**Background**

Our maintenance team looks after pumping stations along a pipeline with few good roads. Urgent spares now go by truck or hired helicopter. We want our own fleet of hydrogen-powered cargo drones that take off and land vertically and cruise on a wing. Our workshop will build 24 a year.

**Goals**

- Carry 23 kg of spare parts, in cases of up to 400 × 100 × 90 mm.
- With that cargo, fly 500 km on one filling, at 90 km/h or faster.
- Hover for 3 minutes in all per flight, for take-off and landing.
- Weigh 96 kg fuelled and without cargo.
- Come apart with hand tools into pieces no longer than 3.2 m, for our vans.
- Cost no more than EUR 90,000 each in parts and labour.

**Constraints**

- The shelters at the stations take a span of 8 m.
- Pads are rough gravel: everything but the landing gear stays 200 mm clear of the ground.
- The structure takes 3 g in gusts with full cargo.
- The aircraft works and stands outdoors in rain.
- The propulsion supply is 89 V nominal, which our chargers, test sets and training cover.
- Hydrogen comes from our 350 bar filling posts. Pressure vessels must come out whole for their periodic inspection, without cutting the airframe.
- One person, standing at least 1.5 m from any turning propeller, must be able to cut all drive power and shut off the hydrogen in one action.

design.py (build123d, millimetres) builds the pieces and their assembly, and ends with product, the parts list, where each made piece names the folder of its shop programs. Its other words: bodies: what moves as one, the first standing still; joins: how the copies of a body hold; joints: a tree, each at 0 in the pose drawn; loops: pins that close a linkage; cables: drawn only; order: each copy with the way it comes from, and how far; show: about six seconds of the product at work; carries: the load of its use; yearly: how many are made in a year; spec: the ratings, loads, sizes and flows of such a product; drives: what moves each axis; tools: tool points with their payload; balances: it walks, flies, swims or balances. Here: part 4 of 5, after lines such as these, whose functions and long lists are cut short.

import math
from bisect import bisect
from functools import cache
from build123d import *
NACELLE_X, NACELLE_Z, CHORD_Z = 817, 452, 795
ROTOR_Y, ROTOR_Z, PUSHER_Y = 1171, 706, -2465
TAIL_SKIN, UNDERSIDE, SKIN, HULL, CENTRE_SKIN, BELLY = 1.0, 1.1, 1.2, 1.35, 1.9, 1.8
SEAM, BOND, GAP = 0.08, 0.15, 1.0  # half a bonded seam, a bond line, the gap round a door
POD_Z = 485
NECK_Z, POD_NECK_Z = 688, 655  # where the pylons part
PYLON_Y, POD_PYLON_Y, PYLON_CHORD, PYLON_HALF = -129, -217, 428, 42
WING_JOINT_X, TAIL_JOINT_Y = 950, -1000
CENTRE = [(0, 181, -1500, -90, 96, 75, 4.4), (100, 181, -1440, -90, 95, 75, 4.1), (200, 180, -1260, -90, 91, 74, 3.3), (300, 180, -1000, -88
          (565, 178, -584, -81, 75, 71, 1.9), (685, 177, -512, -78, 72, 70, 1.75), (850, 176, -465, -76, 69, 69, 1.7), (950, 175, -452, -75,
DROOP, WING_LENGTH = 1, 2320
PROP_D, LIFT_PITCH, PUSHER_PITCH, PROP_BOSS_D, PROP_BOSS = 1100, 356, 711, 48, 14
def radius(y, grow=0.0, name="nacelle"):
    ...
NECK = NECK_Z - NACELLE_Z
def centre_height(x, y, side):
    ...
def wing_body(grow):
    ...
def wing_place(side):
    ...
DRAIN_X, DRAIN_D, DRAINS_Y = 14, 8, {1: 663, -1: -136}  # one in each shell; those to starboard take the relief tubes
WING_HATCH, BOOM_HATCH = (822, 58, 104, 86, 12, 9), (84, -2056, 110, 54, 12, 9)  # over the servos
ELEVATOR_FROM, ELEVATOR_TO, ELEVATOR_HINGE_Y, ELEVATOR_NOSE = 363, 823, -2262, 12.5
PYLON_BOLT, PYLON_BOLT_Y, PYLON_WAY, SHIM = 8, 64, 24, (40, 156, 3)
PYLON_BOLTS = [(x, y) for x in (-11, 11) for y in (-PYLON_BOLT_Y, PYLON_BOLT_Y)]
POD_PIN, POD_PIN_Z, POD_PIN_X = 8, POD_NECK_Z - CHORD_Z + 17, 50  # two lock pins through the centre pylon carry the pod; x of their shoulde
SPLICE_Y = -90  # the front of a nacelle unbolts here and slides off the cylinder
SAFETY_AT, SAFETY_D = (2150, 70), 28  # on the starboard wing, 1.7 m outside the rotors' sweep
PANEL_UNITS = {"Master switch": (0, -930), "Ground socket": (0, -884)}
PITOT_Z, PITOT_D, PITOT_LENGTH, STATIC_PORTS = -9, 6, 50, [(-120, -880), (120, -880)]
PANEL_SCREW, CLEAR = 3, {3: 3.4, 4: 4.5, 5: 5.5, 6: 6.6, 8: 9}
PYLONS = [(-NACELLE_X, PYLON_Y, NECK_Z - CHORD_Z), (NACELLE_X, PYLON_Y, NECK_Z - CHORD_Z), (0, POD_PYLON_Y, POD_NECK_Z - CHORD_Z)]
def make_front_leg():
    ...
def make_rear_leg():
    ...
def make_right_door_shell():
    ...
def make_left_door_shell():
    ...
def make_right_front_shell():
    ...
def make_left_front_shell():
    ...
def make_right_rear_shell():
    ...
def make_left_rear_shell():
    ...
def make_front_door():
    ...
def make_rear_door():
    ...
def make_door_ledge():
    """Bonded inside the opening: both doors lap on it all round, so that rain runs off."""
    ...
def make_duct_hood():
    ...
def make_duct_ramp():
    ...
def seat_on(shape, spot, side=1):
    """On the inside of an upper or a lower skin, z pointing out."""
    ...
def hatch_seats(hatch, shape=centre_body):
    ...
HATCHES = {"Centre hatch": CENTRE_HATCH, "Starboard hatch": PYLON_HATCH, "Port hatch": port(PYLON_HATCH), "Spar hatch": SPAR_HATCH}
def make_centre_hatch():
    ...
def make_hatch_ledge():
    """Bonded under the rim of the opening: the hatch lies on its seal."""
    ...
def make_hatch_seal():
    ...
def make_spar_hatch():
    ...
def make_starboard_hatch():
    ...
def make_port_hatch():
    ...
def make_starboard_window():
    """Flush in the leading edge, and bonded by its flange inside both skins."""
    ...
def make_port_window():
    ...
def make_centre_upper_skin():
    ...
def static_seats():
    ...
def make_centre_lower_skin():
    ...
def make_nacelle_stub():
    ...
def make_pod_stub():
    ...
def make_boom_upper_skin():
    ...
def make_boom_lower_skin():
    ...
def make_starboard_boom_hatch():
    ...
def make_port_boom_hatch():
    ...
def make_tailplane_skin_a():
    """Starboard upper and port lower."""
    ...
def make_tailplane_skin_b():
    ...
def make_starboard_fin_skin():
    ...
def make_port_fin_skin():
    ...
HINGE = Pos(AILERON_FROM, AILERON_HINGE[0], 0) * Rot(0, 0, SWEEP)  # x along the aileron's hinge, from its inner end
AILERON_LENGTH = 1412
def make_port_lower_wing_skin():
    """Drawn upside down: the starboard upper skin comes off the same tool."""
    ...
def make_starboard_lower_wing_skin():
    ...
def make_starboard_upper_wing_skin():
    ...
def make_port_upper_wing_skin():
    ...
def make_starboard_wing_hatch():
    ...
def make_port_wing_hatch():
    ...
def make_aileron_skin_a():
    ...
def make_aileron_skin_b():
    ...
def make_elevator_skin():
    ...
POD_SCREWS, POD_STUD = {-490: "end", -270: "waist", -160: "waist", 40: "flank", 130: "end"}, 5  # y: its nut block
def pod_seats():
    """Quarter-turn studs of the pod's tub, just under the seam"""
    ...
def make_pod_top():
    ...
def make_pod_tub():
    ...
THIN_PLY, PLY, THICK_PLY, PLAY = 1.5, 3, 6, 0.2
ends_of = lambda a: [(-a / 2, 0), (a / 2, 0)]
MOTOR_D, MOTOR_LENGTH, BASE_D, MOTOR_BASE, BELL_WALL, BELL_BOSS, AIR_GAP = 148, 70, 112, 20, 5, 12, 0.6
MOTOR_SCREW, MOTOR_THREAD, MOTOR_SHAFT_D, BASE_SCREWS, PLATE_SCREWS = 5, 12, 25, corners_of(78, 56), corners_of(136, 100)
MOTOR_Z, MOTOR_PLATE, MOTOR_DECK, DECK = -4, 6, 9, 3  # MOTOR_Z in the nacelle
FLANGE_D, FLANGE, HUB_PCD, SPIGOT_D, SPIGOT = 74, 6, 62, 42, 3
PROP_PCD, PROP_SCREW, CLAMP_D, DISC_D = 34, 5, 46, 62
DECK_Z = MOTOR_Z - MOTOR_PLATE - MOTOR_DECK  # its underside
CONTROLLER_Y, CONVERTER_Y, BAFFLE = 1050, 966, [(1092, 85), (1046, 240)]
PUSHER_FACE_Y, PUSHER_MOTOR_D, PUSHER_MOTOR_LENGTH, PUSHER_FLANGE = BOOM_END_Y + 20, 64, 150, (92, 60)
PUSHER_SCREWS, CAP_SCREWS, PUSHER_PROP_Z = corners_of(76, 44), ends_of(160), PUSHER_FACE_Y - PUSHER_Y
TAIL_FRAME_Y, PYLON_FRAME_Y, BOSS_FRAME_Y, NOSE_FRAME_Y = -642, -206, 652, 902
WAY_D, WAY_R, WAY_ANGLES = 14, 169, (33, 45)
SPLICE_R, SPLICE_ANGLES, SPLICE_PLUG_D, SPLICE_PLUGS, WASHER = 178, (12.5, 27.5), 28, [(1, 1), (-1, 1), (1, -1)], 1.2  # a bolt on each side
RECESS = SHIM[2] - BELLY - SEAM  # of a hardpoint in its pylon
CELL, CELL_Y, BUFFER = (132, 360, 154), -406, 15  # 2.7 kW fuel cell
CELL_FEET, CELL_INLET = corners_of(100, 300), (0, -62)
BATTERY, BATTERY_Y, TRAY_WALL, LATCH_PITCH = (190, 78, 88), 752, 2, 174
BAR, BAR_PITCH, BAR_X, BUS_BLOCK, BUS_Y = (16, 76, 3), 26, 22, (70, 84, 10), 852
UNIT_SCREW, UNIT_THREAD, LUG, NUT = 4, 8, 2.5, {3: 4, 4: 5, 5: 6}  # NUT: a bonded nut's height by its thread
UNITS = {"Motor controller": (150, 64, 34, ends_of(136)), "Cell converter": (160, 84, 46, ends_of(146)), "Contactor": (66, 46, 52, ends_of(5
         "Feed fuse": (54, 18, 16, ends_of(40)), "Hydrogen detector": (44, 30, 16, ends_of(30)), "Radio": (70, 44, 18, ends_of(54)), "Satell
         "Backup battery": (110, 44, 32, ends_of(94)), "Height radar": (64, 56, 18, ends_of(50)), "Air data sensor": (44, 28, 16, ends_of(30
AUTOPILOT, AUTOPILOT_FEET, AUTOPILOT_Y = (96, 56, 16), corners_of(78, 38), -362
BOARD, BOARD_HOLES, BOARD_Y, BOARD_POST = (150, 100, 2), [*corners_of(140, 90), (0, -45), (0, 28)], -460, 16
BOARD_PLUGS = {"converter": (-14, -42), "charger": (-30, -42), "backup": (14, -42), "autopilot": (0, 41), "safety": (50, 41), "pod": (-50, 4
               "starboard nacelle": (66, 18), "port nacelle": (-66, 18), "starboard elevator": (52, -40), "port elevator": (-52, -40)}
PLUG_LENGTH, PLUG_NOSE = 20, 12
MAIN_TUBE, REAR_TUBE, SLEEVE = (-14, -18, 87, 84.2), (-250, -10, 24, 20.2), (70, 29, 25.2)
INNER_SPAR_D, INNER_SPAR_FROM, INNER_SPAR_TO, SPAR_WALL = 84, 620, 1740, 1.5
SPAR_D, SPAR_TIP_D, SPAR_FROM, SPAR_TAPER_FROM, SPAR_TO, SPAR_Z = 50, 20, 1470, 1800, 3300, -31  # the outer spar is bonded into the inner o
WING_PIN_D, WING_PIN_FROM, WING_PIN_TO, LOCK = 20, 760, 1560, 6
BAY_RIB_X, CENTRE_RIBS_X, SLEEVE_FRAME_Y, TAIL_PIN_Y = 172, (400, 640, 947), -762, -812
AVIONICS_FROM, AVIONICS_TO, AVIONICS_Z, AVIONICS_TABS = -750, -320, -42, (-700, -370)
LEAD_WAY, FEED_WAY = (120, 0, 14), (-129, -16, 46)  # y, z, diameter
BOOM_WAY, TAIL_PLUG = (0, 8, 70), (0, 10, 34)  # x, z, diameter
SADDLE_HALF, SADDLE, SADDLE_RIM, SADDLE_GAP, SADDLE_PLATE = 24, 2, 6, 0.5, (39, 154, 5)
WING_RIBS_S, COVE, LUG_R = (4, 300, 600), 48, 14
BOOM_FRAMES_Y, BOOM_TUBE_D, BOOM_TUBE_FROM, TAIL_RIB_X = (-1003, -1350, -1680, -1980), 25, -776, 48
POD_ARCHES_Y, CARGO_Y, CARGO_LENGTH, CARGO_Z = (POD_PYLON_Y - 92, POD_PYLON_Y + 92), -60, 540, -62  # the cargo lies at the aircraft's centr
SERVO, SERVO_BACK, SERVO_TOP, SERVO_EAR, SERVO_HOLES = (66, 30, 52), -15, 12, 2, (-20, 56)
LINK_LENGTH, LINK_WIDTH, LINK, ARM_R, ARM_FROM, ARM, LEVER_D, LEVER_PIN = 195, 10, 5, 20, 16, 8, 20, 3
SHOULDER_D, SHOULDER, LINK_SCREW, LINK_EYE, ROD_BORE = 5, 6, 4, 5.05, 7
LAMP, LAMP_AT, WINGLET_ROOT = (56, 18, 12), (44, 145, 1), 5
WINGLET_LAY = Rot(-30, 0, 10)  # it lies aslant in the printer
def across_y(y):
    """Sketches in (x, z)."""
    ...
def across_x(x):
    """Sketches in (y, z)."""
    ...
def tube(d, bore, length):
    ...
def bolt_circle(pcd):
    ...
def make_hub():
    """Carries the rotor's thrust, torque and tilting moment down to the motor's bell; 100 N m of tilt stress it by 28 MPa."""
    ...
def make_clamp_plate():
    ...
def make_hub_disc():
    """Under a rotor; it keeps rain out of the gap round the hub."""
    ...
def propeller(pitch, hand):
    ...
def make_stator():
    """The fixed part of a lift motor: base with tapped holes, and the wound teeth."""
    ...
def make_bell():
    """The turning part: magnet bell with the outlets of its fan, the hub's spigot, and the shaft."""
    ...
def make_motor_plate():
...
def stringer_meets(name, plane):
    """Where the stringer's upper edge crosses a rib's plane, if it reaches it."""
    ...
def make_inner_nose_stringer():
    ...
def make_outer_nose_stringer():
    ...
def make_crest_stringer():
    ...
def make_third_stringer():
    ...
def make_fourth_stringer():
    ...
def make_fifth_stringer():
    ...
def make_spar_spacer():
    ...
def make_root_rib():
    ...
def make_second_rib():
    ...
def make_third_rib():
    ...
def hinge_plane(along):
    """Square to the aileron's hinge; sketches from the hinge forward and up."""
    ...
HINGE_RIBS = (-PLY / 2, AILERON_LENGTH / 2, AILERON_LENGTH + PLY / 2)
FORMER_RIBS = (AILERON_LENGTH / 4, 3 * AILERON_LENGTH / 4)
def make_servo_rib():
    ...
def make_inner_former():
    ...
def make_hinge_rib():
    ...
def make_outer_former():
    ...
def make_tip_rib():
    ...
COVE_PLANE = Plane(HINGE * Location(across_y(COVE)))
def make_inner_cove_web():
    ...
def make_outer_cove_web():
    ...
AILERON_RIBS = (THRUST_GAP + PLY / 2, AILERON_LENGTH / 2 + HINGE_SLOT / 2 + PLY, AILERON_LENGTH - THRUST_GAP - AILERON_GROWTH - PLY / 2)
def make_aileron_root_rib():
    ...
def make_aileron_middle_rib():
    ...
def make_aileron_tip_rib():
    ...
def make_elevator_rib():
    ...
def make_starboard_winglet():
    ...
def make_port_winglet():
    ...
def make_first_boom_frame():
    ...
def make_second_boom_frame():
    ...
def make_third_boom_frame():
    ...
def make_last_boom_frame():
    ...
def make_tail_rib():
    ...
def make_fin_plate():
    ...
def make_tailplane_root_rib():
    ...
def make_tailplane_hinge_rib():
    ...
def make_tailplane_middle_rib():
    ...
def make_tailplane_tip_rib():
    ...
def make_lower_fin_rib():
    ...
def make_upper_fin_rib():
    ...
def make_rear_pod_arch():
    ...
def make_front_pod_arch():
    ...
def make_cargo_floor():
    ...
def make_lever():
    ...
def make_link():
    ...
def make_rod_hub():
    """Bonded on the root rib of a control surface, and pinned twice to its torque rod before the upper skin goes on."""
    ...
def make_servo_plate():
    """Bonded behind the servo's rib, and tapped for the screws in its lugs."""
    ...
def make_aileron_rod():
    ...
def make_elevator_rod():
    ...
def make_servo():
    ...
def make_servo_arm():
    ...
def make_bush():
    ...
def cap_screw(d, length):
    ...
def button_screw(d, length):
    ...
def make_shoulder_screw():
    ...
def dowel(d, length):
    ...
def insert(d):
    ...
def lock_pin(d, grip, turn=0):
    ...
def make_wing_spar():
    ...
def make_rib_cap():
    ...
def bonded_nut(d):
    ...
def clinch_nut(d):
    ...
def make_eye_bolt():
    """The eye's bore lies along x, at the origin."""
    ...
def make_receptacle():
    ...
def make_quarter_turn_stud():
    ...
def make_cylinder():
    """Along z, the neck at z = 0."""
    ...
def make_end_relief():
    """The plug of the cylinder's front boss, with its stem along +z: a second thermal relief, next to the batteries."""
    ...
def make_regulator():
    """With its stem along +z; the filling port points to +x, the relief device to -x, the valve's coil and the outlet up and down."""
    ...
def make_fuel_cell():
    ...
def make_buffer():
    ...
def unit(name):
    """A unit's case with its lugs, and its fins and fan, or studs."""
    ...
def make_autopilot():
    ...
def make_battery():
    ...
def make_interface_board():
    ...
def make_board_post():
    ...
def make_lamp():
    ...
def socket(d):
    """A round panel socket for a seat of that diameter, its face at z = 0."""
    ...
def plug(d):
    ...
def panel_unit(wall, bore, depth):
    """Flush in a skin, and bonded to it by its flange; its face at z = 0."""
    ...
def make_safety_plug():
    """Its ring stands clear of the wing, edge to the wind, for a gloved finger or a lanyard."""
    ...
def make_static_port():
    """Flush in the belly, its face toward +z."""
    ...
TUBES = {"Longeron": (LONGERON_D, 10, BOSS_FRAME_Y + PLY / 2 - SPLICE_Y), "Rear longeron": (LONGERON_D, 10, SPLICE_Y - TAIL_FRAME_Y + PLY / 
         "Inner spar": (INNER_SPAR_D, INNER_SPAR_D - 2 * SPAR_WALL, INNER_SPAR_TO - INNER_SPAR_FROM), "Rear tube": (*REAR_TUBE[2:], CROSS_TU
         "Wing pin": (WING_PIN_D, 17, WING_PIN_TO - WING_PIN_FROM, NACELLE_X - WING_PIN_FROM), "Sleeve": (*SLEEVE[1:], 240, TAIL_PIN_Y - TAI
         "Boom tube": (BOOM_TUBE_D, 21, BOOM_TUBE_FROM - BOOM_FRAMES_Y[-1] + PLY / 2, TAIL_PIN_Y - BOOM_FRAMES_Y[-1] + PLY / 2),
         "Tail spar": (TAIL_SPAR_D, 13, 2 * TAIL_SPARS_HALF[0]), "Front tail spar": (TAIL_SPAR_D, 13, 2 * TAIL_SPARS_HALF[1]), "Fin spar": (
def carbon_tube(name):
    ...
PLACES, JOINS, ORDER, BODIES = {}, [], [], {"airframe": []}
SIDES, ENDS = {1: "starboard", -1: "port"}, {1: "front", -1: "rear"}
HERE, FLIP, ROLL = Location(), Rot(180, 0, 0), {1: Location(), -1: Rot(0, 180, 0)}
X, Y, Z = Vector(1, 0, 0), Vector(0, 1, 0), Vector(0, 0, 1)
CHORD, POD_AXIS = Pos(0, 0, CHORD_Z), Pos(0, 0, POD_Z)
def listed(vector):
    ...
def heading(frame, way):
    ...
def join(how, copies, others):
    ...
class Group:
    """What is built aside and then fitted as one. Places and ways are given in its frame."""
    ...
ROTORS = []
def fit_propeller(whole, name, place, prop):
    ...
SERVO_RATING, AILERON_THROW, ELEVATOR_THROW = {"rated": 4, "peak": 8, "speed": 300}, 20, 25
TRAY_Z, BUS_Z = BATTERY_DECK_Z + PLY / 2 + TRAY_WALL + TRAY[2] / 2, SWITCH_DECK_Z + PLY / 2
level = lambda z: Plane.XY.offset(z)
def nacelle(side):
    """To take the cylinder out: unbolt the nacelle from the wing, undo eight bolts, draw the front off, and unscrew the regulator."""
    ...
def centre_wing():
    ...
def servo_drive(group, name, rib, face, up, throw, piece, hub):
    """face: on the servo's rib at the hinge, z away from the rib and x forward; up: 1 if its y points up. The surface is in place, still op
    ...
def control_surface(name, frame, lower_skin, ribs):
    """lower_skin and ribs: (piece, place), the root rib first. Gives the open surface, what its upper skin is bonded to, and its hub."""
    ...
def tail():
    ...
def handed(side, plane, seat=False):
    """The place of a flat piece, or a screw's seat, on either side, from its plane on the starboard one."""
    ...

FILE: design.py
def outer_wing(side):
    name, roll = SIDES[side], ROLL[side]
    wing = Group(name + " wing", wing_place(side))
    in_line = lambda y, z, x: wing.frame.inverse() * Pos(0, y, CHORD_Z + z) * roll * Location(across_x(x))
    outboard = heading(in_line(0, 0, 0), Z)
    inner_spar = wing.put("Inner spar", in_line(*MAIN_TUBE[:2], INNER_SPAR_FROM))
    tapered = Group(name + " outer spar", wing.frame)
    spar = tapered.put("Wing spar", in_line(MAIN_TUBE[0], SPAR_Z, 0))
    for x in (INNER_SPAR_TO - MOTOR_DECK, SPAR_FROM + MOTOR_DECK):
        tapered.put("Spar spacer", wing.frame.inverse() * Pos(0, MAIN_TUBE[0], CHORD_Z + MAIN_TUBE[1]) * Location(across_x(side * x)), -outboard, 320, glue=spar + inner_spar)
    wing.fit(tapered, outboard, 320)
    ribs = sum((wing.put(piece + " rib", handed(side, across_x(s)), outboard, 2400, glue=inner_spar) for piece, s in zip(("Root", "Second", "Third"), WING_RIBS_S)), [])
    wing.put("Wing pin", in_line(*REAR_TUBE[:2], WING_PIN_FROM), -outboard, 700, glue=ribs)
    wing.put("Wing plug", in_line(*LEAD_WAY[:2], WING_JOINT_X), glue=ribs[:1])
    outer = sum((wing.put(piece, handed(side, hinge_plane(along)), outboard, 1500, glue=spar)
                 for piece, along in zip(("Servo rib", "Inner former", "Hinge rib", "Outer former", "Tip rib"), sorted(HINGE_RIBS + FORMER_RIBS))), [])
    webs = wing.put("Inner cove web", handed(side, COVE_PLANE), Z, 120, glue=outer[:3]) + wing.put("Outer cove web", handed(side, COVE_PLANE), Z, 120, glue=outer[2:])
    on_hinge = lambda along: roll * Location(hinge_plane(along))
    for place, seat in zip((on_hinge(0), on_hinge(HINGE_RIBS[1] + PLY / 2), on_hinge(AILERON_LENGTH) * FLIP), outer[::2]):
        wing.put("Bush", place, travel=20, glue=[seat])
    skins = [(piece, roll * HINGE) for piece in ("Aileron skin B", "Aileron skin A")[::side]]
    aileron, inner, hub = control_surface(name + " aileron", wing.frame, skins[0], [(f"Aileron {piece} rib", on_hinge(along)) for piece, along in zip(("root", "middle", "tip"), AILERON_RIBS)])
    wing.fit(aileron, -heading(on_hinge(0), X), 280)
    servo_drive(wing, name + " aileron", outer[0], on_hinge(-PLY) * FLIP, -side, AILERON_THROW, "aileron", hub)
    wing.put(*skins[1], Z, glue=inner, body=name + " aileron")
    planes, stringers = [*map(across_x, WING_RIBS_S), *map(hinge_plane, sorted(HINGE_RIBS + FORMER_RIBS))], []
    for piece in STRINGERS:
        stringers += wing.put(piece + " stringer", handed(side, stringer_plane(piece)), Z, glue=[rib for rib, plane in zip(ribs + outer, planes) if stringer_meets(piece, plane)])
    first = wing.put(name.capitalize() + " lower wing skin", ROLL[-1], -Z, 150, glue=ribs + outer + webs)
    top, seats = Group(name + " upper wing skin", wing.frame), [handed(side, seat, True) for seat in hatch_seats(WING_HATCH, wing_body)]
    second = top.put(name.capitalize() + " upper wing skin", HERE, glue=ribs + outer + webs + stringers + first)
    if side > 0:
        seat = seat_on(wing_body, SAFETY_AT).offset(SKIN)
        socket = top.put("Safety socket", seat, -seat.z_dir, 20, glue=second)
        top.put("Safety plug", seat, press=socket)  # it is gripped by sprung contacts: a press fit
    top.ledge(name.capitalize() + " wing ledge", seats, second)
    wing.fit(top, Z, 150)
    wing.panel(name.capitalize() + " wing hatch", HERE, seats, Z, SKIN)
    tip = Pos(side * WING_LENGTH, 0, 0)
    laid = Location(handed(side, Plane(WINGLET_LAY.inverse())))
    winglet_copy = wing.put(name.capitalize() + " winglet", tip * laid, X * side, glue=first + second + spar)
    wing.put(name.capitalize() + " lamp", tip * Pos(side * LAMP_AT[0], *LAMP_AT[1:]), Y, glue=winglet_copy)
    return wing


def pod():
    group = Group("pod", POD_AXIS)
    top = group.put("Pod top", HERE)
    hardpoint = group.put("Hardpoint", Pos(0, POD_PYLON_Y, POD_NECK_Z - POD_Z - RECESS), -Z, 200, glue=top)
    group.put("Pylon shim", Pos(0, POD_PYLON_Y, POD_NECK_Z - POD_Z - RECESS + SHIM[2] / 2), glue=hardpoint)
    group.put("Pylon socket", Pos(0, POD_PYLON_Y, POD_NECK_Z - POD_Z - RECESS), glue=hardpoint)
    group.put("Eye bolt", [Pos(x, POD_PYLON_Y + y, CHORD_Z + POD_PIN_Z - POD_Z) for x, y in PYLON_BOLTS])
    for piece, y in zip(("Rear", "Front"), POD_ARCHES_Y):
        group.put(piece + " pod arch", across_y(y), -Z, 200, glue=top + hardpoint)
    for seat in pod_seats():
        group.nut_block("Pod " + POD_SCREWS[round(seat.origin.Y)], seat, Z, top, "Quarter-turn receptacle")
    tub = Group("pod tub", POD_AXIS)
    tub.put("Cargo floor", level(CARGO_Z), Z, 120, glue=tub.put("Pod tub", HERE))
    group.fit(tub, -Z, 120)
    group.put("Quarter-turn stud", [seat.offset(SKIN) for seat in pod_seats()], travel=20)
    return group


def aircraft():
    whole = Group("aircraft")
    whole.fit(centre_wing())
    for side, (x, y, z) in zip((-1, 1), PYLONS):
        whole.fit(nacelle(side), -Z, 150)
        whole.put("Pylon bolt", [CHORD * Pos(x + u, y + v, z + BELLY + SEAM + SADDLE + SADDLE_PLATE[2]) for u, v in PYLON_BOLTS], travel=250)
    whole.fit(pod(), -Z, 150)
    whole.put("Pod lock pin", [CHORD * Location(across_x(POD_PIN_X)) * Pos(POD_PYLON_Y + y, POD_PIN_Z) * Rot(0, 0, 90) for y, _ in ends_of(2 * PYLON_BOLT_Y)], travel=100)
    whole.fit(tail(), -Y)
    for side in SIDES:
        whole.put("Tail lock pin", CHORD * Pos(side * SLEEVE[0], TAIL_PIN_Y, SLEEVE[1] / 2) * Rot(0, 0, 90), travel=150)
        whole.fit(outer_wing(side), X * side, 400)
        whole.put("Wing lock pin", CHORD * Pos(side * NACELLE_X, REAR_TUBE[0], REAR_TUBE[1] + REAR_TUBE[2] / 2), travel=150)
    for piece, hatch in HATCHES.items():
        whole.panel(piece, CHORD, hatch_seats(hatch), Z, CENTRE_SKIN)
    for rotor in ROTORS:
        fit_propeller(whole, *rotor)
    ORDER.extend(whole.steps)


aircraft()
for k in (1, 2):  # the balls of a lock pin are freed by its button: a snap
    join("snap", [f"Tail lock pin-{k}"], [f"Sleeve-{k}"])
    join("snap", [f"Wing lock pin-{k}"], ["Rear tube-1"])
    join("snap", [f"Pod lock pin-{k}"], ["Left pod saddle-1"])



CABLES, RED, DARK, ORANGE, GREY = [], "red rubber", "black rubber", "orange rubber", "grey rubber"


def cable(d, finish, frame, *corners):
    """Straight runs between the corners, which are rounded to a good three diameters."""
    points = [(frame * Pos(corner)).position for corner in corners]
    runs = [(b - a).normalized() for a, b in zip(points, points[1:])]
    through = [(points[0], runs[0])]
    for corner, before, after in zip(points[1:], runs, runs[1:]):
        reach = max(3.2 * d * math.tan(math.radians(before.get_angle(after)) / 2), d)
        through += [(corner - before * reach, before), (corner + after * reach, after)]
    CABLES.append({"d": d, "finish": finish, "through": [["airframe", [round(v, 1) for v in p], listed(way)] for p, way in [*through, (points[-1], runs[-1])]]})


def along_way(angle, sx, sz, first, last):
    x, z = way(WAY_ANGLES[angle], sx, sz)
    return (x, first, z), (x, last, z)


FEED_Y, LOOM_Y = PYLON_Y - 6, PYLON_Y + 6


def wire_nacelle(side):
    lay = lambda d, finish, *corners: cable(d, finish, Pos(side * NACELLE_X, 0, NACELLE_Z), *corners)
    mouth, loop, lug = side * (BATTERY[0] / 2 + 10), side * (BATTERY[0] / 2 + 42), BUS_Z + BUS_BLOCK[2] + BAR[2] + WASHER + MOTOR_SCREW + 4
    fuse, stud, cell_front = BUS_Z + UNITS["Main fuse"][2] + 4.5, BUS_Z + UNITS["Contactor"][2] + 4.5, CELL_Y + CELL[1] / 2
    (cx, cy, _), (fx, fy, _), under, gas = CONTACTOR_AT, FUSE_AT, NECK - RECESS - PLUG_LENGTH, DRAINS_Y[-1]
    controller, converter = (DECK_Z + PLY + UNITS[name][2] for name in ("Motor controller", "Cell converter"))

    def splice(k, end, shift=0):
        """The last straight into the back of a splice plug (1) or socket (-1)."""
        x, z = SPLICE_PLUGS_AT[k]
        return [(x - math.copysign(shift, x), SPLICE_Y + end * (PLUG_LENGTH + run), z + shift) for run in (26, 0)]

    lay(9, RED, (mouth, 705, 28), (loop, 705, 28), (loop, 705, fuse), (fx, 705, fuse))
    lay(9, RED, (mouth, 720, 28), (loop, 720, 28), (loop, 784, 28), (mouth, 784, 28))
    lay(9, DARK, (mouth, 799, 24), (loop, 799, 24), (loop, 799, lug + 1), (BAR_X + side * 30, 799, lug + 1), (BAR_X, BUS_Y - BAR_PITCH, lug + 1))
    lay(9, RED, (fx, fy + 28, fuse), (8, cy + 4, stud), (cx, cy - 11, stud))
    lay(9, RED, (cx, cy + 11, stud), (cx + 6, 805, stud), (-BAR_X, BUS_Y - BAR_PITCH, lug))
    for k, (pole, finish, x) in enumerate(((1, DARK, 92), (-1, RED, -76))):
        down = lambda end: [(pole * 44, end * (CONTROLLER_Y - 16), z) for z in (70, controller)]
        lay(8, finish, (pole * BAR_X, BUS_Y + BAR_PITCH, lug), (pole * 16, NOSE_FRAME_Y, 100), *down(1))
        lay(8, finish, (pole * BAR_X, BUS_Y, lug), (pole * 70, BUS_Y - 10, 108), *along_way(1, pole, 1, 700, 20), *splice(k, 1, -4))
        lay(8, finish, *splice(k, -1, -4)[::-1], *along_way(1, pole, 1, -180, -260), (x, -600, 118), (x, -680, 118), (pole * 44, -900, 90), *down(-1))
    for end in ENDS:
        for x in (-9, 0, 9):  # the phases run straight to the motor's base, 12 mm under its bell
            lay(7, ORANGE, (x, end * (CONTROLLER_Y + UNITS["Motor controller"][1] / 2), 0), (x, end * (ROTOR_Y - BASE_D / 2), 0))
    lay(9, ORANGE, (36, cell_front, -30), (36, -182, -30), (110, -176, -108), *splice(2, -1))
    lay(9, ORANGE, *splice(2, 1)[::-1], *along_way(1, 1, -1, 20, 700), (46, 860, -98), (46, 912, -98), (112, 942, -58), (112, 942, -4), (UNITS["Cell converter"][0] / 2, 942, -4))
    lay(6, RED, (-72, 936, converter), (-72, 936, 92), (-72, 860, 92), (-66, cy - 11, stud - 1.5), (cx, cy - 11, stud - 1.5))  # ahead of the contactor
    lay(6, DARK, (72, 936, converter), (72, 936, 94), (72, BUS_Y + BAR_PITCH, 94), (BAR_X, BUS_Y + BAR_PITCH, lug - 1))
    (ex, ey, _), feed_fuse = FEED_FUSE_AT, BUS_Z + UNITS["Feed fuse"][2] + 5
    for pole, finish, end in ((-1, RED, (ex + 14, ey, feed_fuse - 2)), (1, DARK, (ex - 14, ey, feed_fuse))):  # the return joins the cross-feed's sleeve behind the fuse
        lay(6, finish, (pole * BAR_X, BUS_Y, lug), (pole * 6, 825, 140 + 4 * pole), (4 + 2 * pole, 745, 144 + 4 * pole), end)
    lay(10, ORANGE, (ex - 14, ey, feed_fuse), (-64, 700, 112), *along_way(0, -1, 1, 676, 20), *splice(1, 1, 4))
    lay(10, ORANGE, *splice(1, -1, 4)[::-1], (-70, -160, 182), (0, FEED_Y, 182), (0, FEED_Y, under))
    lay(8, GREY, (0, LOOM_Y, under), (0, LOOM_Y, 172), (28, -170, 130), (28, -178, 60), (28, cell_front, 60))
    lay(5, GREY, (44, cell_front, 40), (44, -180, 40), (112, -168, 118), *splice(0, -1, 5))
    lay(5, GREY, *splice(0, 1, 5)[::-1], *along_way(0, 1, 1, 20, 690), (cx - 13, cy, 136), (cx - 13, cy, stud - 14.5))
    lay(5, GREY, (cx + 13, cy + 6, stud - 14.5), (cx + 13, cy + 6, 132), (22, 790, 132), (0, NOSE_FRAME_Y, 122), (0, CONTROLLER_Y - 28, 80), (0, CONTROLLER_Y - 28, controller))
    lay(5, GREY, (48, cell_front - CELL[1], 40), (48, -660, 40), (0, 28 - CONTROLLER_Y, 60), (0, 28 - CONTROLLER_Y, controller))
    lay(4, GREY, (0, cell_front, 70), (0, -190, 70), (0, -165, 92), (0, gas, 92), (0, gas, 58))  # to the gas valve's coil
    lay(4, GREY, (0, -300, CELL[2] / 2), (0, -300, 120), (0, -262, DETECTOR_AT[1]), (0, PYLON_FRAME_Y - PLY / 2 - UNITS["Hydrogen detector"][2], DETECTOR_AT[1]))
    lay(6, "blue plastic", (0, gas, -40), (0, gas, CELL_INLET[1]), (CELL_INLET[0], cell_front + 12, CELL_INLET[1]))  # hydrogen
    overboard = lambda y: [(DRAIN_X, y, -140), (DRAIN_X, y, -radius(y, HULL))]  # both thermal reliefs blow straight down, out of the hull
    lay(6, "stainless steel", (42, gas, 0), (66, gas, 0), (66, gas, -70), *overboard(gas))
    lay(6, "stainless steel", (0, DRAINS_Y[1], -14), (0, DRAINS_Y[1], -80), *overboard(DRAINS_Y[1]))


def wire_airframe():
    lay = lambda d, finish, *corners: cable(d, finish, CHORD, *corners)
    deck = AVIONICS_Z + PLY / 2
    on = lambda name, k=0, u=0, v=0: (AVIONICS[name][k][0] + u, AVIONICS[name][k][1] + v, deck + UNITS[name][2])
    header = lambda name: (BOARD_PLUGS[name][0], BOARD_Y + BOARD_PLUGS[name][1], deck + BOARD_POST + BOARD[2])
    pilot = lambda side, k: (side * 34, AUTOPILOT_Y + 11 * k, deck + BUFFER + AUTOPILOT[2] - 3)
    over = lambda spot, z: (*spot[:2], z)
    arch = lambda d, finish, a, b, z: lay(d, finish, a, over(a, z), over(b, z), b)
    below = lambda name, x=0: (x, PANEL_UNITS[name][1], centre_height(*PANEL_UNITS[name], 1) + CENTRE_SKIN - 36)
    arch(6, ORANGE, on("Motor controller", 0, -62, 24), on("Avionics converter", 0, 0, -24), 18)
    arch(6, RED, header("charger"), on("Backup battery", 0, 0, 0), 12)
    arch(7, RED, on("Avionics converter", 0, 0, 24), header("converter"), 20)
    for x, unit_end in ((7, on("Backup battery", 0, 0, -30)), (-7, header("backup"))):
        lay(7, RED, unit_end, over(unit_end, 28), (1.6 * x, -720, 28), (1.6 * x, -800, 28), over(below("Master switch", x), 28), below("Master switch", x))
    charger = on("Backup battery", 0, -12, -16)
    lay(5, RED, charger, over(charger, 37), (0, -720, 37), over(below("Ground socket"), 37), below("Ground socket"))
    arch(5, GREY, (0, AUTOPILOT_Y - 24, deck + BUFFER + AUTOPILOT[2]), header("autopilot"), 14)
    arch(4, GREY, on("Height radar", 0, 0, 12), pilot(1, -1), 26)
    arch(4, GREY, on("Air data sensor", 0, 0, 6), on("Motor controller", 0, -62, -14), 12)
    arch(4, GREY, on("Motor controller", 0, 62, -14), on("Height radar", 0, 0, -11), 12)
    tap, total, static = (0, CENTRE[0][1] + 2 - PITOT_LENGTH, PITOT_Z), on("Air data sensor", 0, -8, -4), on("Air data sensor", 0, 6, -6)
    lay(4, "clear", tap, (0, 90, PITOT_Z), (0, 20, 64), (0, -200, 64), (-150, -400, 64), (-150, -660, 40), over(total, 30), total)
    first, second = (tuple(seat.origin - seat.z_dir * 12) for seat in static_seats())  # teed to the sensor's other side
    lay(4, "clear", first, over(first, 8), over(static, 8), static)
    lay(4, "clear", second, over(second, -28), over(first, -28))
    pod_top = (0, POD_PYLON_Y, POD_NECK_Z - CHORD_Z - RECESS + PLUG_LENGTH)
    lay(5, GREY, pod_top, over(pod_top, 30), over(header("pod"), 30), header("pod"))
    socket_y, plug_y = TAIL_JOINT_Y + PLUG_LENGTH, TAIL_JOINT_Y - PLUG_LENGTH
    lay(11, ORANGE, (0, AVIONICS["Motor controller"][0][1] - UNITS["Motor controller"][1] / 2, -16), (0, -800, -16), (0, -900, 16), (0, socket_y, 16))
    lay(11, ORANGE, (0, plug_y, 16), (0, BOOM_FRAMES_Y[-1] - 28, 16), (24, -2080, 38), (24, -2185, 38), (12, -2240, 14), (12, PUSHER_FACE_Y + PUSHER_MOTOR_LENGTH, 14))
    for k, (side, name) in enumerate(SIDES.items()):
        pylon_top, x = NECK_Z - CHORD_Z - RECESS + PLUG_LENGTH, side * NACELLE_X
        feed, loom, elevator = on("Motor controller", 0, side * 44, 14), header(name + " nacelle"), header(name + " elevator")
        arch(4, GREY, on("Radio", 1 - k), pilot(side, 1), 8)
        arch(4, GREY, on("Satellite receiver", 1 - k), pilot(side, 0), 14)
        lay(10, ORANGE, (x, FEED_Y, pylon_top), (x, FEED_Y, FEED_WAY[1]), (side * 120, FEED_Y, FEED_WAY[1]), (side * 100, -230, 44), (side * 100, -600, 44), over(feed, 44), feed)
        lay(8, GREY, (x, LOOM_Y, pylon_top), (x, LOOM_Y, FEED_WAY[1]), (side * 90, LOOM_Y, FEED_WAY[1]), (side * 78, -220, 34), (side * 78, -380, 34), over(loom, 34), loom)
        for start, z in [(header(name + " wing"), 3), (header("safety"), -3)][:1 + (side > 0)]:
            lay(5, GREY, start, over(start, 50 + z), (side * 46, 20, 50 + z), (side * 110, LEAD_WAY[0], z), (side * (WING_JOINT_X - PLUG_LENGTH), LEAD_WAY[0], z))
        lay(4, GREY, elevator, over(elevator, 38), (side * 24, -660, 34), (side * 24, -745, 12), (side * 12, -900, 3), (side * 9, socket_y, 3))
        lay(4, GREY, (side * 9, plug_y, 3), (side * 9, -1100, 3), (side * 22, -1300, 14), (side * 22, BOOM_FRAMES_Y[-1] - 12, 14), (side * 22, ELEVATOR_HINGE_Y + LINK_LENGTH + SERVO_BACK + SERVO[0], 10))
        outboard, y = wing_place(side) * ROLL[side], LEAD_WAY[0]
        servo = (Location(hinge_plane(-PLY - SERVO_TOP)) * Pos(LINK_LENGTH + 38, 0)).position
        cable(4, GREY, outboard, (PLUG_LENGTH, y, 4), (700, y, 4), servo - X * 60, servo)
        for finish, z in ((RED, 1), (DARK, -1)):
            cable(2, finish, outboard, (PLUG_LENGTH, y + 2.5, z), (WING_LENGTH + LAMP_AT[0], y + 2.5, z), (WING_LENGTH + LAMP_AT[0], LAMP_AT[1] - LAMP[1] / 2, z))
    s, y = SAFETY_AT
    cable(4, RED, wing_place(1), (PLUG_LENGTH, LEAD_WAY[0] - 2, 0), (s - 110, LEAD_WAY[0] - 2, 0), (s - 50, y - 2, 0), (s - SAFETY_D / 2, y - 2, 0))


wire_nacelle(-1)
wire_nacelle(1)
wire_airframe()

if __name__ == "__main__":
    assembly = Compound(children=[
        *[place * make_right_pod_saddle() for place in PLACES["Right pod saddle"]],  # Right pod saddle
        *[place * carbon_tube("Main tube") for place in PLACES["Main tube"]],  # Main tube
        *[place * carbon_tube("Rear tube") for place in PLACES["Rear tube"]],  # Rear tube
        *[place * make_left_pod_saddle() for place in PLACES["Left pod saddle"]],  # Left pod saddle
        *[place * make_bay_rib() for place in PLACES["Bay rib"]],  # Bay rib
        *[place * make_avionics_deck() for place in PLACES["Avionics deck"]],  # Avionics deck
        *[place * unit("Radio") for place in PLACES["Radio"]],  # Radio
        *[place * button_screw(UNIT_SCREW, 10) for place in PLACES["Unit screw"]],  # Unit screw
        *[place * unit("Satellite receiver") for place in PLACES["Satellite receiver"]],  # Satellite receiver
        *[place * unit("Avionics converter") for place in PLACES["Avionics converter"]],  # Avionics converter
        *[place * unit("Backup battery") for place in PLACES["Backup battery"]],  # Backup battery
        *[place * unit("Height radar") for place in PLACES["Height radar"]],  # Height radar
        *[place * unit("Air data sensor") for place in PLACES["Air data sensor"]],  # Air data sensor
        *[place * unit("Motor controller") for place in PLACES["Motor controller"]],  # Motor controller
        *[place * make_autopilot() for place in PLACES["Autopilot"]],  # Autopilot
        *[place * make_buffer() for place in PLACES["Buffer"]],  # Buffer
        *[place * make_board_post() for place in PLACES["Board post"]],  # Board post
        *[place * button_screw(PANEL_SCREW, 8) for place in PLACES["Small screw"]],  # Small screw
        *[place * make_interface_board() for place in PLACES["Interface board"]],  # Interface board
        *[place * make_sleeve_frame() for place in PLACES["Sleeve frame"]],  # Sleeve frame
        *[place * make_joint_frame() for place in PLACES["Joint frame"]],  # Joint frame
        *[place * socket(TAIL_PLUG[2]) for place in PLACES["Tail socket"]],  # Tail socket
        *[place * carbon_tube("Sleeve") for place in PLACES["Sleeve"]],  # Sleeve
        *[place * make_inner_centre_rib() for place in PLACES["Inner centre rib"]],  # Inner centre rib
        *[place * make_outer_centre_rib() for place in PLACES["Outer centre rib"]],  # Outer centre rib
        *[place * make_left_nacelle_saddle() for place in PLACES["Left nacelle saddle"]],  # Left nacelle saddle
        *[place * make_right_nacelle_saddle() for place in PLACES["Right nacelle saddle"]],  # Right nacelle saddle
        *[place * make_joint_rib() for place in PLACES["Joint rib"]],  # Joint rib
        *[place * socket(LEAD_WAY[2]) for place in PLACES["Wing socket"]],  # Wing socket
        *[place * make_saddle_plate() for place in PLACES["Saddle plate"]],  # Saddle plate
        *[place * make_centre_lower_skin() for place in PLACES["Centre lower skin"]],  # Centre lower skin
        *[place * make_pitot_block() for place in PLACES["Pitot block"]],  # Pitot block
        *[place * tube(PITOT_D, 4, PITOT_LENGTH) for place in PLACES["Pitot tube"]],  # Pitot tube
        *[place * make_centre_upper_skin() for place in PLACES["Centre upper skin"]],  # Centre upper skin
        *[place * make_flat_nut_block() for place in PLACES["Flat nut block"]],  # Flat nut block
        *[place * insert(3) for place in PLACES["Insert M3"]],  # Insert M3
        *[place * make_crown_nut_block() for place in PLACES["Crown nut block"]],  # Crown nut block
        *[place * panel_unit(SKIN, SAFETY_D - 4, 26) for place in PLACES["Safety socket"]],  # Safety socket
        *[place * make_safety_plug() for place in PLACES["Safety plug"]],  # Safety plug
        *[place * make_cylinder() for place in PLACES["Cylinder"]],  # Cylinder
        *[place * make_cylinder_pad() for place in PLACES["Cylinder pad"]],  # Cylinder pad
        *[place * make_splice_frame() for place in PLACES["Splice frame"]],  # Splice frame
        *[place * make_door_frame() for place in PLACES["Door frame"]],  # Door frame
        *[place * make_neck_frame() for place in PLACES["Neck frame"]],  # Neck frame
        *[place * unit("Hydrogen detector") for place in PLACES["Hydrogen detector"]],  # Hydrogen detector
        *[place * make_boss_frame() for place in PLACES["Boss frame"]],  # Boss frame
        *[place * make_regulator() for place in PLACES["Regulator"]],  # Regulator
        *[place * make_cell_deck() for place in PLACES["Cell deck"]],  # Cell deck
        *[place * make_fuel_cell() for place in PLACES["Fuel cell"]],  # Fuel cell
        *[place * make_tail_frame() for place in PLACES["Tail frame"]],  # Tail frame
        *[place * carbon_tube("Longeron") for place in PLACES["Longeron"]],  # Longeron
        *[place * make_fan_shroud() for place in PLACES["Fan shroud"]],  # Fan shroud
        *[place * make_battery_deck() for place in PLACES["Battery deck"]],  # Battery deck
        *[place * make_battery_tray() for place in PLACES["Battery tray"]],  # Battery tray
        *[place * insert(4) for place in PLACES["Insert M4"]],  # Insert M4
        *[place * make_battery_pad() for place in PLACES["Battery pad"]],  # Battery pad
        *[place * make_switch_deck() for place in PLACES["Switch deck"]],  # Switch deck
        *[place * unit("Contactor") for place in PLACES["Contactor"]],  # Contactor
        *[place * unit("Main fuse") for place in PLACES["Main fuse"]],  # Main fuse
        *[place * unit("Feed fuse") for place in PLACES["Feed fuse"]],  # Feed fuse
        *[place * make_bus_block() for place in PLACES["Bus block"]],  # Bus block
        *[place * make_bus_bar() for place in PLACES["Bus bar"]],  # Bus bar
        *[place * cap_screw(MOTOR_SCREW, 10) for place in PLACES["Terminal screw"]],  # Terminal screw
        *[place * make_nose_frame() for place in PLACES["Nose frame"]],  # Nose frame
        *[place * make_front_keel() for place in PLACES["Front keel"]],  # Front keel
        *[place * unit("Cell converter") for place in PLACES["Cell converter"]],  # Cell converter

        *[place * make_stator() for place in PLACES["Lift motor stator"]],  # Lift motor stator
        *[place * make_bell() for place in PLACES["Lift motor bell"]],  # Lift motor bell
        *[place * make_front_motor_deck() for place in PLACES["Front motor deck"]],  # Front motor deck
        *[place * cap_screw(MOTOR_SCREW, 16) for place in PLACES["Motor screw"]],  # Motor screw
        *[place * make_rear_keel() for place in PLACES["Rear keel"]],  # Rear keel
        *[place * make_rear_motor_deck() for place in PLACES["Rear motor deck"]],  # Rear motor deck
        *[place * make_hardpoint() for place in PLACES["Hardpoint"]],  # Hardpoint
        *[place * socket(PYLON_WAY) for place in PLACES["Pylon socket"]],  # Pylon socket
        *[place * make_pylon_shim() for place in PLACES["Pylon shim"]],  # Pylon shim
        *[place * make_right_front_shell() for place in PLACES["Right front shell"]],  # Right front shell
        *[place * make_left_door_shell() for place in PLACES["Left door shell"]],  # Left door shell
        *[place * make_hull_end_nut_block() for place in PLACES["Hull end nut block"]],  # Hull end nut block
        *[place * make_hull_nut_block() for place in PLACES["Hull nut block"]],  # Hull nut block
        *[place * make_right_rear_shell() for place in PLACES["Right rear shell"]],  # Right rear shell
        *[place * make_left_rear_shell() for place in PLACES["Left rear shell"]],  # Left rear shell
        *[place * make_duct_ramp() for place in PLACES["Duct ramp"]],  # Duct ramp
        *[place * make_duct_hood() for place in PLACES["Duct hood"]],  # Duct hood
        *[place * make_foot_pad() for place in PLACES["Foot pad"]],  # Foot pad
        *[place * make_battery() for place in PLACES["Battery"]],  # Battery
        *[place * make_battery_latch() for place in PLACES["Battery latch"]],  # Battery latch
        *[place * make_front_door() for place in PLACES["Front door"]],  # Front door
        *[place * make_rear_door() for place in PLACES["Rear door"]],  # Rear door
        *[place * make_right_door_shell() for place in PLACES["Right door shell"]],  # Right door shell
        *[place * make_left_front_shell() for place in PLACES["Left front shell"]],  # Left front shell
        *[place * make_pod_top() for place in PLACES["Pod top"]],  # Pod top
        *[place * make_rear_pod_arch() for place in PLACES["Rear pod arch"]],  # Rear pod arch
        *[place * make_front_pod_arch() for place in PLACES["Front pod arch"]],  # Front pod arch
        *[place * make_pod_end_nut_block() for place in PLACES["Pod end nut block"]],  # Pod end nut block
        *[place * make_pod_flank_nut_block() for place in PLACES["Pod flank nut block"]],  # Pod flank nut block
        *[place * make_pod_waist_nut_block() for place in PLACES["Pod waist nut block"]],  # Pod waist nut block
        *[place * make_pod_tub() for place in PLACES["Pod tub"]],  # Pod tub
        *[place * make_cargo_floor() for place in PLACES["Cargo floor"]],  # Cargo floor
        *[place * cap_screw(PYLON_BOLT, 20) for place in PLACES["Pylon bolt"]],  # Pylon bolt
        *[place * plug(PYLON_WAY) for place in PLACES["Pylon plug"]],  # Pylon plug
        *[place * make_first_boom_frame() for place in PLACES["First boom frame"]],  # First boom frame
        *[place * plug(TAIL_PLUG[2]) for place in PLACES["Tail plug"]],  # Tail plug
        *[place * carbon_tube("Boom tube") for place in PLACES["Boom tube"]],  # Boom tube
        *[place * make_second_boom_frame() for place in PLACES["Second boom frame"]],  # Second boom frame
        *[place * make_third_boom_frame() for place in PLACES["Third boom frame"]],  # Third boom frame
        *[place * make_last_boom_frame() for place in PLACES["Last boom frame"]],  # Last boom frame
        *[place * make_tail_rib() for place in PLACES["Tail rib"]],  # Tail rib
        *[place * make_fin_plate() for place in PLACES["Fin plate"]],  # Fin plate
        *[place * carbon_tube("Tail spar") for place in PLACES["Tail spar"]],  # Tail spar
        *[place * make_tailplane_root_rib() for place in PLACES["Tailplane root rib"]],  # Tailplane root rib
        *[place * make_tailplane_hinge_rib() for place in PLACES["Tailplane hinge rib"]],  # Tailplane hinge rib
        *[place * make_tailplane_middle_rib() for place in PLACES["Tailplane middle rib"]],  # Tailplane middle rib
        *[place * make_tailplane_tip_rib() for place in PLACES["Tailplane tip rib"]],  # Tailplane tip rib
        *[place * make_bush() for place in PLACES["Bush"]],  # Bush
        *[place * make_elevator_skin() for place in PLACES["Elevator skin"]],  # Elevator skin
        *[place * make_elevator_rib() for place in PLACES["Elevator rib"]],  # Elevator rib
        *[place * make_rod_hub() for place in PLACES["Rod hub"]],  # Rod hub
        *[place * make_servo_plate() for place in PLACES["Servo plate"]],  # Servo plate
        *[place * make_servo() for place in PLACES["Servo"]],  # Servo
        *[place * make_servo_arm() for place in PLACES["Servo arm"]],  # Servo arm
        *[place * make_lever() for place in PLACES["Lever"]],  # Lever
        *[place * make_elevator_rod() for place in PLACES["Elevator rod"]],  # Elevator rod
        *[place * dowel(LEVER_PIN, LEVER_D) for place in PLACES["Lever pin"]],  # Lever pin
        *[place * make_link() for place in PLACES["Link"]],  # Link
        *[place * make_shoulder_screw() for place in PLACES["Link screw"]],  # Link screw
        *[place * make_pusher_bulkhead() for place in PLACES["Pusher bulkhead"]],  # Pusher bulkhead
        *[place * make_tail_cap() for place in PLACES["Tail cap"]],  # Tail cap
        *[place * make_boom_lower_skin() for place in PLACES["Boom lower skin"]],  # Boom lower skin
        *[place * make_boom_upper_skin() for place in PLACES["Boom upper skin"]],  # Boom upper skin
        *[place * make_starboard_boom_ledge() for place in PLACES["Starboard boom ledge"]],  # Starboard boom ledge
        *[place * make_port_boom_ledge() for place in PLACES["Port boom ledge"]],  # Port boom ledge
        *[place * make_tailplane_skin_a() for place in PLACES["Tailplane skin A"]],  # Tailplane skin A
        *[place * make_tailplane_skin_b() for place in PLACES["Tailplane skin B"]],  # Tailplane skin B
        *[place * carbon_tube("Fin spar") for place in PLACES["Fin spar"]],  # Fin spar
        *[place * make_lower_fin_rib() for place in PLACES["Lower fin rib"]],  # Lower fin rib
        *[place * make_upper_fin_rib() for place in PLACES["Upper fin rib"]],  # Upper fin rib
        *[place * make_starboard_fin_skin() for place in PLACES["Starboard fin skin"]],  # Starboard fin skin
        *[place * make_port_fin_skin() for place in PLACES["Port fin skin"]],  # Port fin skin
        *[place * make_starboard_boom_hatch() for place in PLACES["Starboard boom hatch"]],  # Starboard boom hatch
        *[place * make_port_boom_hatch() for place in PLACES["Port boom hatch"]],  # Port boom hatch
        *[place * lock_pin(LOCK, SLEEVE[1]) for place in PLACES["Tail lock pin"]],  # Tail lock pin
        *[place * make_wing_spar() for place in PLACES["Wing spar"]],  # Wing spar
        *[place * make_root_rib() for place in PLACES["Root rib"]],  # Root rib
        *[place * make_second_rib() for place in PLACES["Second rib"]],  # Second rib
        *[place * make_third_rib() for place in PLACES["Third rib"]],  # Third rib
        *[place * carbon_tube("Wing pin") for place in PLACES["Wing pin"]],  # Wing pin
        *[place * plug(LEAD_WAY[2]) for place in PLACES["Wing plug"]],  # Wing plug
        *[place * make_servo_rib() for place in PLACES["Servo rib"]],  # Servo rib
        *[place * make_inner_former() for place in PLACES["Inner former"]],  # Inner former
        *[place * make_hinge_rib() for place in PLACES["Hinge rib"]],  # Hinge rib
        *[place * make_outer_former() for place in PLACES["Outer former"]],  # Outer former
        *[place * make_tip_rib() for place in PLACES["Tip rib"]],  # Tip rib
        *[place * make_inner_cove_web() for place in PLACES["Inner cove web"]],  # Inner cove web
        *[place * make_outer_cove_web() for place in PLACES["Outer cove web"]],  # Outer cove web
        *[place * make_aileron_skin_b() for place in PLACES["Aileron skin B"]],  # Aileron skin B
        *[place * make_aileron_root_rib() for place in PLACES["Aileron root rib"]],  # Aileron root rib
        *[place * make_aileron_middle_rib() for place in PLACES["Aileron middle rib"]],  # Aileron middle rib
        *[place * make_aileron_tip_rib() for place in PLACES["Aileron tip rib"]],  # Aileron tip rib
        *[place * make_aileron_skin_a() for place in PLACES["Aileron skin A"]],  # Aileron skin A
        *[place * make_aileron_rod() for place in PLACES["Aileron rod"]],  # Aileron rod
        *[place * make_starboard_lower_wing_skin() for place in PLACES["Starboard lower wing skin"]],  # Starboard lower wing skin
        *[place * make_starboard_upper_wing_skin() for place in PLACES["Starboard upper wing skin"]],  # Starboard upper wing skin
        *[place * make_starboard_wing_ledge() for place in PLACES["Starboard wing ledge"]],  # Starboard wing ledge
        *[place * make_starboard_wing_hatch() for place in PLACES["Starboard wing hatch"]],  # Starboard wing hatch
        *[place * make_starboard_winglet() for place in PLACES["Starboard winglet"]],  # Starboard winglet
        *[place * make_lamp() for place in PLACES["Starboard lamp"]],  # Starboard lamp
        *[place * lock_pin(LOCK, REAR_TUBE[2]) for place in PLACES["Wing lock pin"]],  # Wing lock pin
        *[place * make_port_lower_wing_skin() for place in PLACES["Port lower wing skin"]],  # Port lower wing skin
        *[place * make_port_upper_wing_skin() for place in PLACES["Port upper wing skin"]],  # Port upper wing skin
        *[place * make_port_wing_ledge() for place in PLACES["Port wing ledge"]],  # Port wing ledge
        *[place * make_port_wing_hatch() for place in PLACES["Port wing hatch"]],  # Port wing hatch
        *[place * make_port_winglet() for place in PLACES["Port winglet"]],  # Port winglet
        *[place * make_lamp() for place in PLACES["Port lamp"]],  # Port lamp
        *[place * make_centre_hatch() for place in PLACES["Centre hatch"]],  # Centre hatch
        *[place * make_starboard_hatch() for place in PLACES["Starboard hatch"]],  # Starboard hatch
        *[place * make_port_hatch() for place in PLACES["Port hatch"]],  # Port hatch
        *[place * make_hub() for place in PLACES["Hub"]],  # Hub
        *[place * propeller(LIFT_PITCH, 1) for place in PLACES["Right-hand rotor"]],  # Right-hand rotor
        *[place * make_clamp_plate() for place in PLACES["Clamp plate"]],  # Clamp plate
        *[place * cap_screw(PROP_SCREW, 30) for place in PLACES["Propeller screw"]],  # Propeller screw
        *[place * propeller(LIFT_PITCH, -1) for place in PLACES["Left-hand rotor"]],  # Left-hand rotor
        *[place * propeller(PUSHER_PITCH, 1) for place in PLACES["Pusher propeller"]],  # Pusher propeller
        *[place * make_cowl_end_nut_block() for place in PLACES["Cowl end nut block"]],  # Cowl end nut block
        *[place * make_cowl_nut_block() for place in PLACES["Cowl nut block"]],  # Cowl nut block
        *[place * make_crest_stringer() for place in PLACES["Crest stringer"]],  # Crest stringer
        *[place * make_door_ledge() for place in PLACES["Door ledge"]],  # Door ledge
        *[place * make_end_relief() for place in PLACES["End relief"]],  # End relief
        *[place * make_eye_bolt() for place in PLACES["Eye bolt"]],  # Eye bolt
        *[place * make_fifth_stringer() for place in PLACES["Fifth stringer"]],  # Fifth stringer
        *[place * make_fourth_stringer() for place in PLACES["Fourth stringer"]],  # Fourth stringer
        *[place * make_front_centre_stringer() for place in PLACES["Front centre stringer"]],  # Front centre stringer
        *[place * make_front_cowl() for place in PLACES["Front cowl"]],  # Front cowl
        *[place * make_front_leg() for place in PLACES["Front leg"]],  # Front leg
        *[place * make_front_shelf() for place in PLACES["Front shelf"]],  # Front shelf
        *[place * make_hatch_ledge() for place in PLACES["Hatch ledge"]],  # Hatch ledge
        *[place * make_hatch_seal() for place in PLACES["Hatch seal"]],  # Hatch seal
        *[place * make_hub_disc() for place in PLACES["Hub disc"]],  # Hub disc
        *[place * make_inner_nose_stringer() for place in PLACES["Inner nose stringer"]],  # Inner nose stringer
        *[place * make_middle_centre_stringer() for place in PLACES["Middle centre stringer"]],  # Middle centre stringer
        *[place * make_motor_plate() for place in PLACES["Motor plate"]],  # Motor plate
        *[place * make_nacelle_stub() for place in PLACES["Nacelle stub"]],  # Nacelle stub
        *[place * make_nose_nut_block() for place in PLACES["Nose nut block"]],  # Nose nut block
        *[place * make_outer_nose_stringer() for place in PLACES["Outer nose stringer"]],  # Outer nose stringer
        *[place * make_pod_stub() for place in PLACES["Pod stub"]],  # Pod stub
        *[place * make_port_window() for place in PLACES["Port window"]],  # Port window
        *[place * make_pylon_frame() for place in PLACES["Pylon frame"]],  # Pylon frame
        *[place * make_rear_centre_stringer() for place in PLACES["Rear centre stringer"]],  # Rear centre stringer
        *[place * make_rear_cowl() for place in PLACES["Rear cowl"]],  # Rear cowl
        *[place * make_rear_leg() for place in PLACES["Rear leg"]],  # Rear leg
        *[place * make_rear_shelf() for place in PLACES["Rear shelf"]],  # Rear shelf
        *[place * make_rib_cap() for place in PLACES["Rib cap"]],  # Rib cap
        *[place * make_spar_hatch() for place in PLACES["Spar hatch"]],  # Spar hatch
        *[place * make_spar_spacer() for place in PLACES["Spar spacer"]],  # Spar spacer
        *[place * make_starboard_window() for place in PLACES["Starboard window"]],  # Starboard window
        *[place * make_static_port() for place in PLACES["Static port"]],  # Static port
        *[place * make_third_stringer() for place in PLACES["Third stringer"]],  # Third stringer
        *[place * carbon_tube("Rear longeron") for place in PLACES["Rear longeron"]],  # Rear longeron
        *[place * carbon_tube("Inner spar") for place in PLACES["Inner spar"]],  # Inner spar
        *[place * carbon_tube("Front tail spar") for place in PLACES["Front tail spar"]],  # Front tail spar
        *[place * make_pusher_case() for place in PLACES["Pusher motor case"]],  # Pusher motor case
        *[place * make_pusher_output() for place in PLACES["Pusher motor output"]],  # Pusher motor output
        *[place * cap_screw(MOTOR_SCREW, 20) for place in PLACES["Plate screw"]],  # Plate screw
        *[place * bonded_nut(3) for place in PLACES["Bonded nut M3"]],  # Bonded nut M3
        *[place * bonded_nut(4) for place in PLACES["Bonded nut M4"]],  # Bonded nut M4
        *[place * bonded_nut(5) for place in PLACES["Bonded nut M5"]],  # Bonded nut M5
        *[place * clinch_nut(4) for place in PLACES["Clinch nut M4"]],  # Clinch nut M4
        *[place * clinch_nut(5) for place in PLACES["Clinch nut M5"]],  # Clinch nut M5
        *[place * tube(11, 5.3, WASHER) for place in PLACES["Spring washer"]],  # Spring washer
        *[place * tube(15, 5.3, WASHER) for place in PLACES["Wide washer"]],  # Wide washer
        *[place * socket(SPLICE_PLUG_D) for place in PLACES["Splice socket"]],  # Splice socket
        *[place * plug(SPLICE_PLUG_D) for place in PLACES["Splice plug"]],  # Splice plug
        *[place * make_quarter_turn_stud() for place in PLACES["Quarter-turn stud"]],  # Quarter-turn stud
        *[place * make_receptacle() for place in PLACES["Quarter-turn receptacle"]],  # Quarter-turn receptacle
        *[place * lock_pin(POD_PIN, POD_PIN_X + SADDLE_HALF, 90) for place in PLACES["Pod lock pin"]],  # Pod lock pin
        *[place * panel_unit(CENTRE_SKIN, SAFETY_D - 6, 3) for place in PLACES["Master switch"]],  # Master switch
        *[place * panel_unit(CENTRE_SKIN, SAFETY_D - 8, 1) for place in PLACES["Ground socket"]],  # Ground socket
    ])

WING_GREY, NACELLE_GREY, DOOR_GREY, DUCT_BLUE, FLAP_GREY = "#7f8a8c paint", "#706d71 paint", "#cfd0d2 paint", "#7590a8 paint", "#8b8889 paint"
BLACK, PITCHES = "black plastic", {3: 0.5, 4: 0.7, 5: 0.8, 8: 1.25, 18: 1.5}


def made(material, finish, *names):
    return {name: {"folder": name.lower().replace(" ", "_"), "material": material, "finish": finish} for name in names}


def bought(name, material, finish, grams, **more):
    return {"bought": name, "material": material, "finish": finish, "grams": grams, **more}


def threads(d, spots, z0, z1, male=False):
    return [{"male": male, "d": d, "pitch": PITCHES[d], "from": [x, y, z0], "to": [x, y, z1]} for x, y in spots]


def bought_tube(name):
    d, bore, length, *pins = TUBES[name]
    return bought("high-modulus " * (d > SPAR_D) + f"carbon tube {d} x {bore:g} x {length:g}, ends chamfered" + ", cross-drilled" * bool(pins), "carbon fibre", BLACK, round(1.55e-3 * math.pi / 4 * (d * d - bore * bore) * length))


UNITS_SOLD = {"Motor controller": ("brushless motor controller 24S 100 V 160 A, CAN, with fan, precharge, electric brake and blade parking", 440), "Cell converter": ("one-way DC converter, 80-135 V in, 100 V 2.7 kW out, fused, with fan", 860),
              "Contactor": ("sealed DC contactor 120 V 350 A, coil 12 V 3 W", 220), "Main fuse": ("bolted DC fuse 125 V 350 A in its holder", 90),
              "Feed fuse": ("bolted DC fuse 125 V 60 A in its holder", 30), "Hydrogen detector": ("hydrogen detector 12 V 0.5 W, CAN", 25),
              "Radio": ("data radio 12 V 5 W with its aerial", 60), "Satellite receiver": ("satellite receiver and compass 5 V 1 W, CAN", 50), "Avionics converter": ("isolated DC converter, 60-120 V in, 12 V 240 W out, fused", 220),
              "Backup battery": ("backup battery 12 V 3 Ah with charger, protection and thermistor", 260), "Height radar": ("radar altimeter 12 V 2 W, CAN", 90), "Air data sensor": ("differential airspeed sensor 5 V 0.2 W, CAN", 20)}
SERVO_SOLD = "waterproof brushless servo 12 V 30 W, 8 N m, steel gears 300:1, magnetic position sensor"
LIFT_SOLD = "brushless outrunner motor 148 x 70 with its own fan and angle sensor, 52 rpm/V, 100 V, 115 A rated, 160 A peak, bearings for 1 kN and 150 N m of tilt"
PUSHER_SOLD = "brushless inrunner motor 64 x 150 with its own fan and planetary gearbox 4:1, 180 rpm/V, 100 V, 90 A rated, 120 A peak"
PLYWOOD = [name for name in PLACES if name.split()[-1] in ("frame", "rib", "former", "web", "keel", "deck", "shelf", "shroud", "arch", "floor", "stringer", "spacer") and name not in ("Tail frame", "Boss frame")] + ["Fin plate"]
ROTOR_NAMES = [rotor[0] for rotor in ROTORS[:4]]
lift = lambda turns: {name: (-1 if name in ("starboard front rotor", "port rear rotor") else 1) * 360 * turns for name in ROTOR_NAMES}
steer = lambda roll, pitch: {**{f"{name} aileron": side * roll for side, name in SIDES.items()}, **{f"{name} elevator": pitch for name in SIDES.values()}}

product = {
    "name": "Heven hydrogen VTOL cargo drone",
    "yearly": 24,
    "pieces": {
        **made("ABS", WING_GREY, "Centre upper skin", "Centre lower skin", "Centre hatch", "Starboard hatch", "Port hatch", "Spar hatch", "Nacelle stub", "Pod stub", "Boom upper skin", "Boom lower skin",
               "Starboard upper wing skin", "Starboard lower wing skin", "Port upper wing skin", "Port lower wing skin", "Tailplane skin A", "Tailplane skin B", "Starboard fin skin", "Port fin skin"),
        **made("ABS", NACELLE_GREY, "Right door shell", "Left door shell", "Right front shell", "Left front shell", "Right rear shell", "Left rear shell", "Pod top", "Pod tub"),
        **made("ABS", DOOR_GREY, "Front door", "Rear door"),
        **made("ABS", DUCT_BLUE, "Duct hood", "Duct ramp"),
        **made("ABS", FLAP_GREY, "Aileron skin A", "Aileron skin B", "Elevator skin"),
        **made("PA12", WING_GREY, "Starboard winglet", "Port winglet", "Tail cap", "Starboard wing hatch", "Port wing hatch", "Starboard boom hatch", "Port boom hatch"),
        **made("ABS", BLACK, "Door ledge", "Hatch ledge"),
        **made("PA12", NACELLE_GREY, "Front cowl", "Rear cowl", "Front leg", "Rear leg"),
        **made("PA12", "#55585c paint", "Starboard window", "Port window"),
        **made("PA12", "light grey plastic", "Battery tray", "Bus block", "Pitot block", "Flat nut block", "Crown nut block", "Nose nut block", "Cowl nut block", "Cowl end nut block", "Hull nut block", "Hull end nut block", "Pod end nut block", "Pod flank nut block",
               "Pod waist nut block", "Starboard wing ledge", "Port wing ledge", "Starboard boom ledge", "Port boom ledge", "Rod hub"),
        **made("plywood", "plywood", *PLYWOOD),
        **made("plywood", "black paint", "Tail frame"),
        **made("plywood", "white paint", "Boss frame"),
        **made("aluminium 5052-H32", "aluminium", "Right nacelle saddle", "Left nacelle saddle", "Right pod saddle", "Left pod saddle", "Pylon shim"),
        **made("aluminium 6061-T6", "aluminium", "Motor plate", "Pusher bulkhead", "Clamp plate", "Hub disc", "Battery latch", "Link", "Lever", "Hardpoint", "Saddle plate", "Servo plate"),
        **made("aluminium 7075-T6", "aluminium", "Hub", "Aileron rod", "Elevator rod"),
        **made("copper", "tin", "Bus bar"),
        **made("rubber EPDM", "black rubber", "Cylinder pad", "Foot pad"),
        **made("foam", "black rubber", "Battery pad"),
        **made("FR4", "green plastic", "Interface board"),
        **{name: bought_tube(name) for name in TUBES},
        "Wing spar": bought("high-modulus tapered carbon tube 50 to 20 x 1.5 x 1830", "carbon fibre", BLACK, 485),
        "Rib cap": bought("carbon strip 12 x 2 x 930", "carbon fibre", BLACK, 35),
        "Hatch seal": bought("self-adhesive foam tape 15 x 0.9, 1.5 m", "foam", "black rubber", 4),
        "Lift motor stator": bought(LIFT_SOLD, "steel", "copper", 1320, threads=threads(MOTOR_SCREW, BASE_SCREWS, 0, MOTOR_THREAD)),
        "Lift motor bell": bought(LIFT_SOLD, "steel", "blackened steel", 880, threads=threads(MOTOR_SCREW, bolt_circle(HUB_PCD), MOTOR_LENGTH, MOTOR_LENGTH - BELL_BOSS)),
        "Pusher motor case": bought(PUSHER_SOLD, "aluminium", "blackened steel", 1750),
        "Pusher motor output": bought(PUSHER_SOLD, "aluminium", "aluminium", 200, threads=threads(PROP_SCREW, bolt_circle(PROP_PCD), PUSHER_PROP_Z - PROP_BOSS / 2, PUSHER_PROP_Z - PROP_BOSS / 2 - 16)),
        "Right-hand rotor": bought("carbon propeller 1100 x 356, right-hand", "carbon fibre", "#5c5a5c paint", 290),
        "Left-hand rotor": bought("carbon propeller 1100 x 356, left-hand", "carbon fibre", "#5c5a5c paint", 290),
        "Pusher propeller": bought("carbon propeller 1100 x 711, right-hand", "carbon fibre", "#5c5a5c paint", 300),
        "Servo": bought(SERVO_SOLD, "aluminium", "blackened steel", 190),
        "Servo arm": bought(SERVO_SOLD, "aluminium", "aluminium", 10, threads=threads(LINK_SCREW, [(0, ARM_R)], ARM / 2, -ARM / 2)),
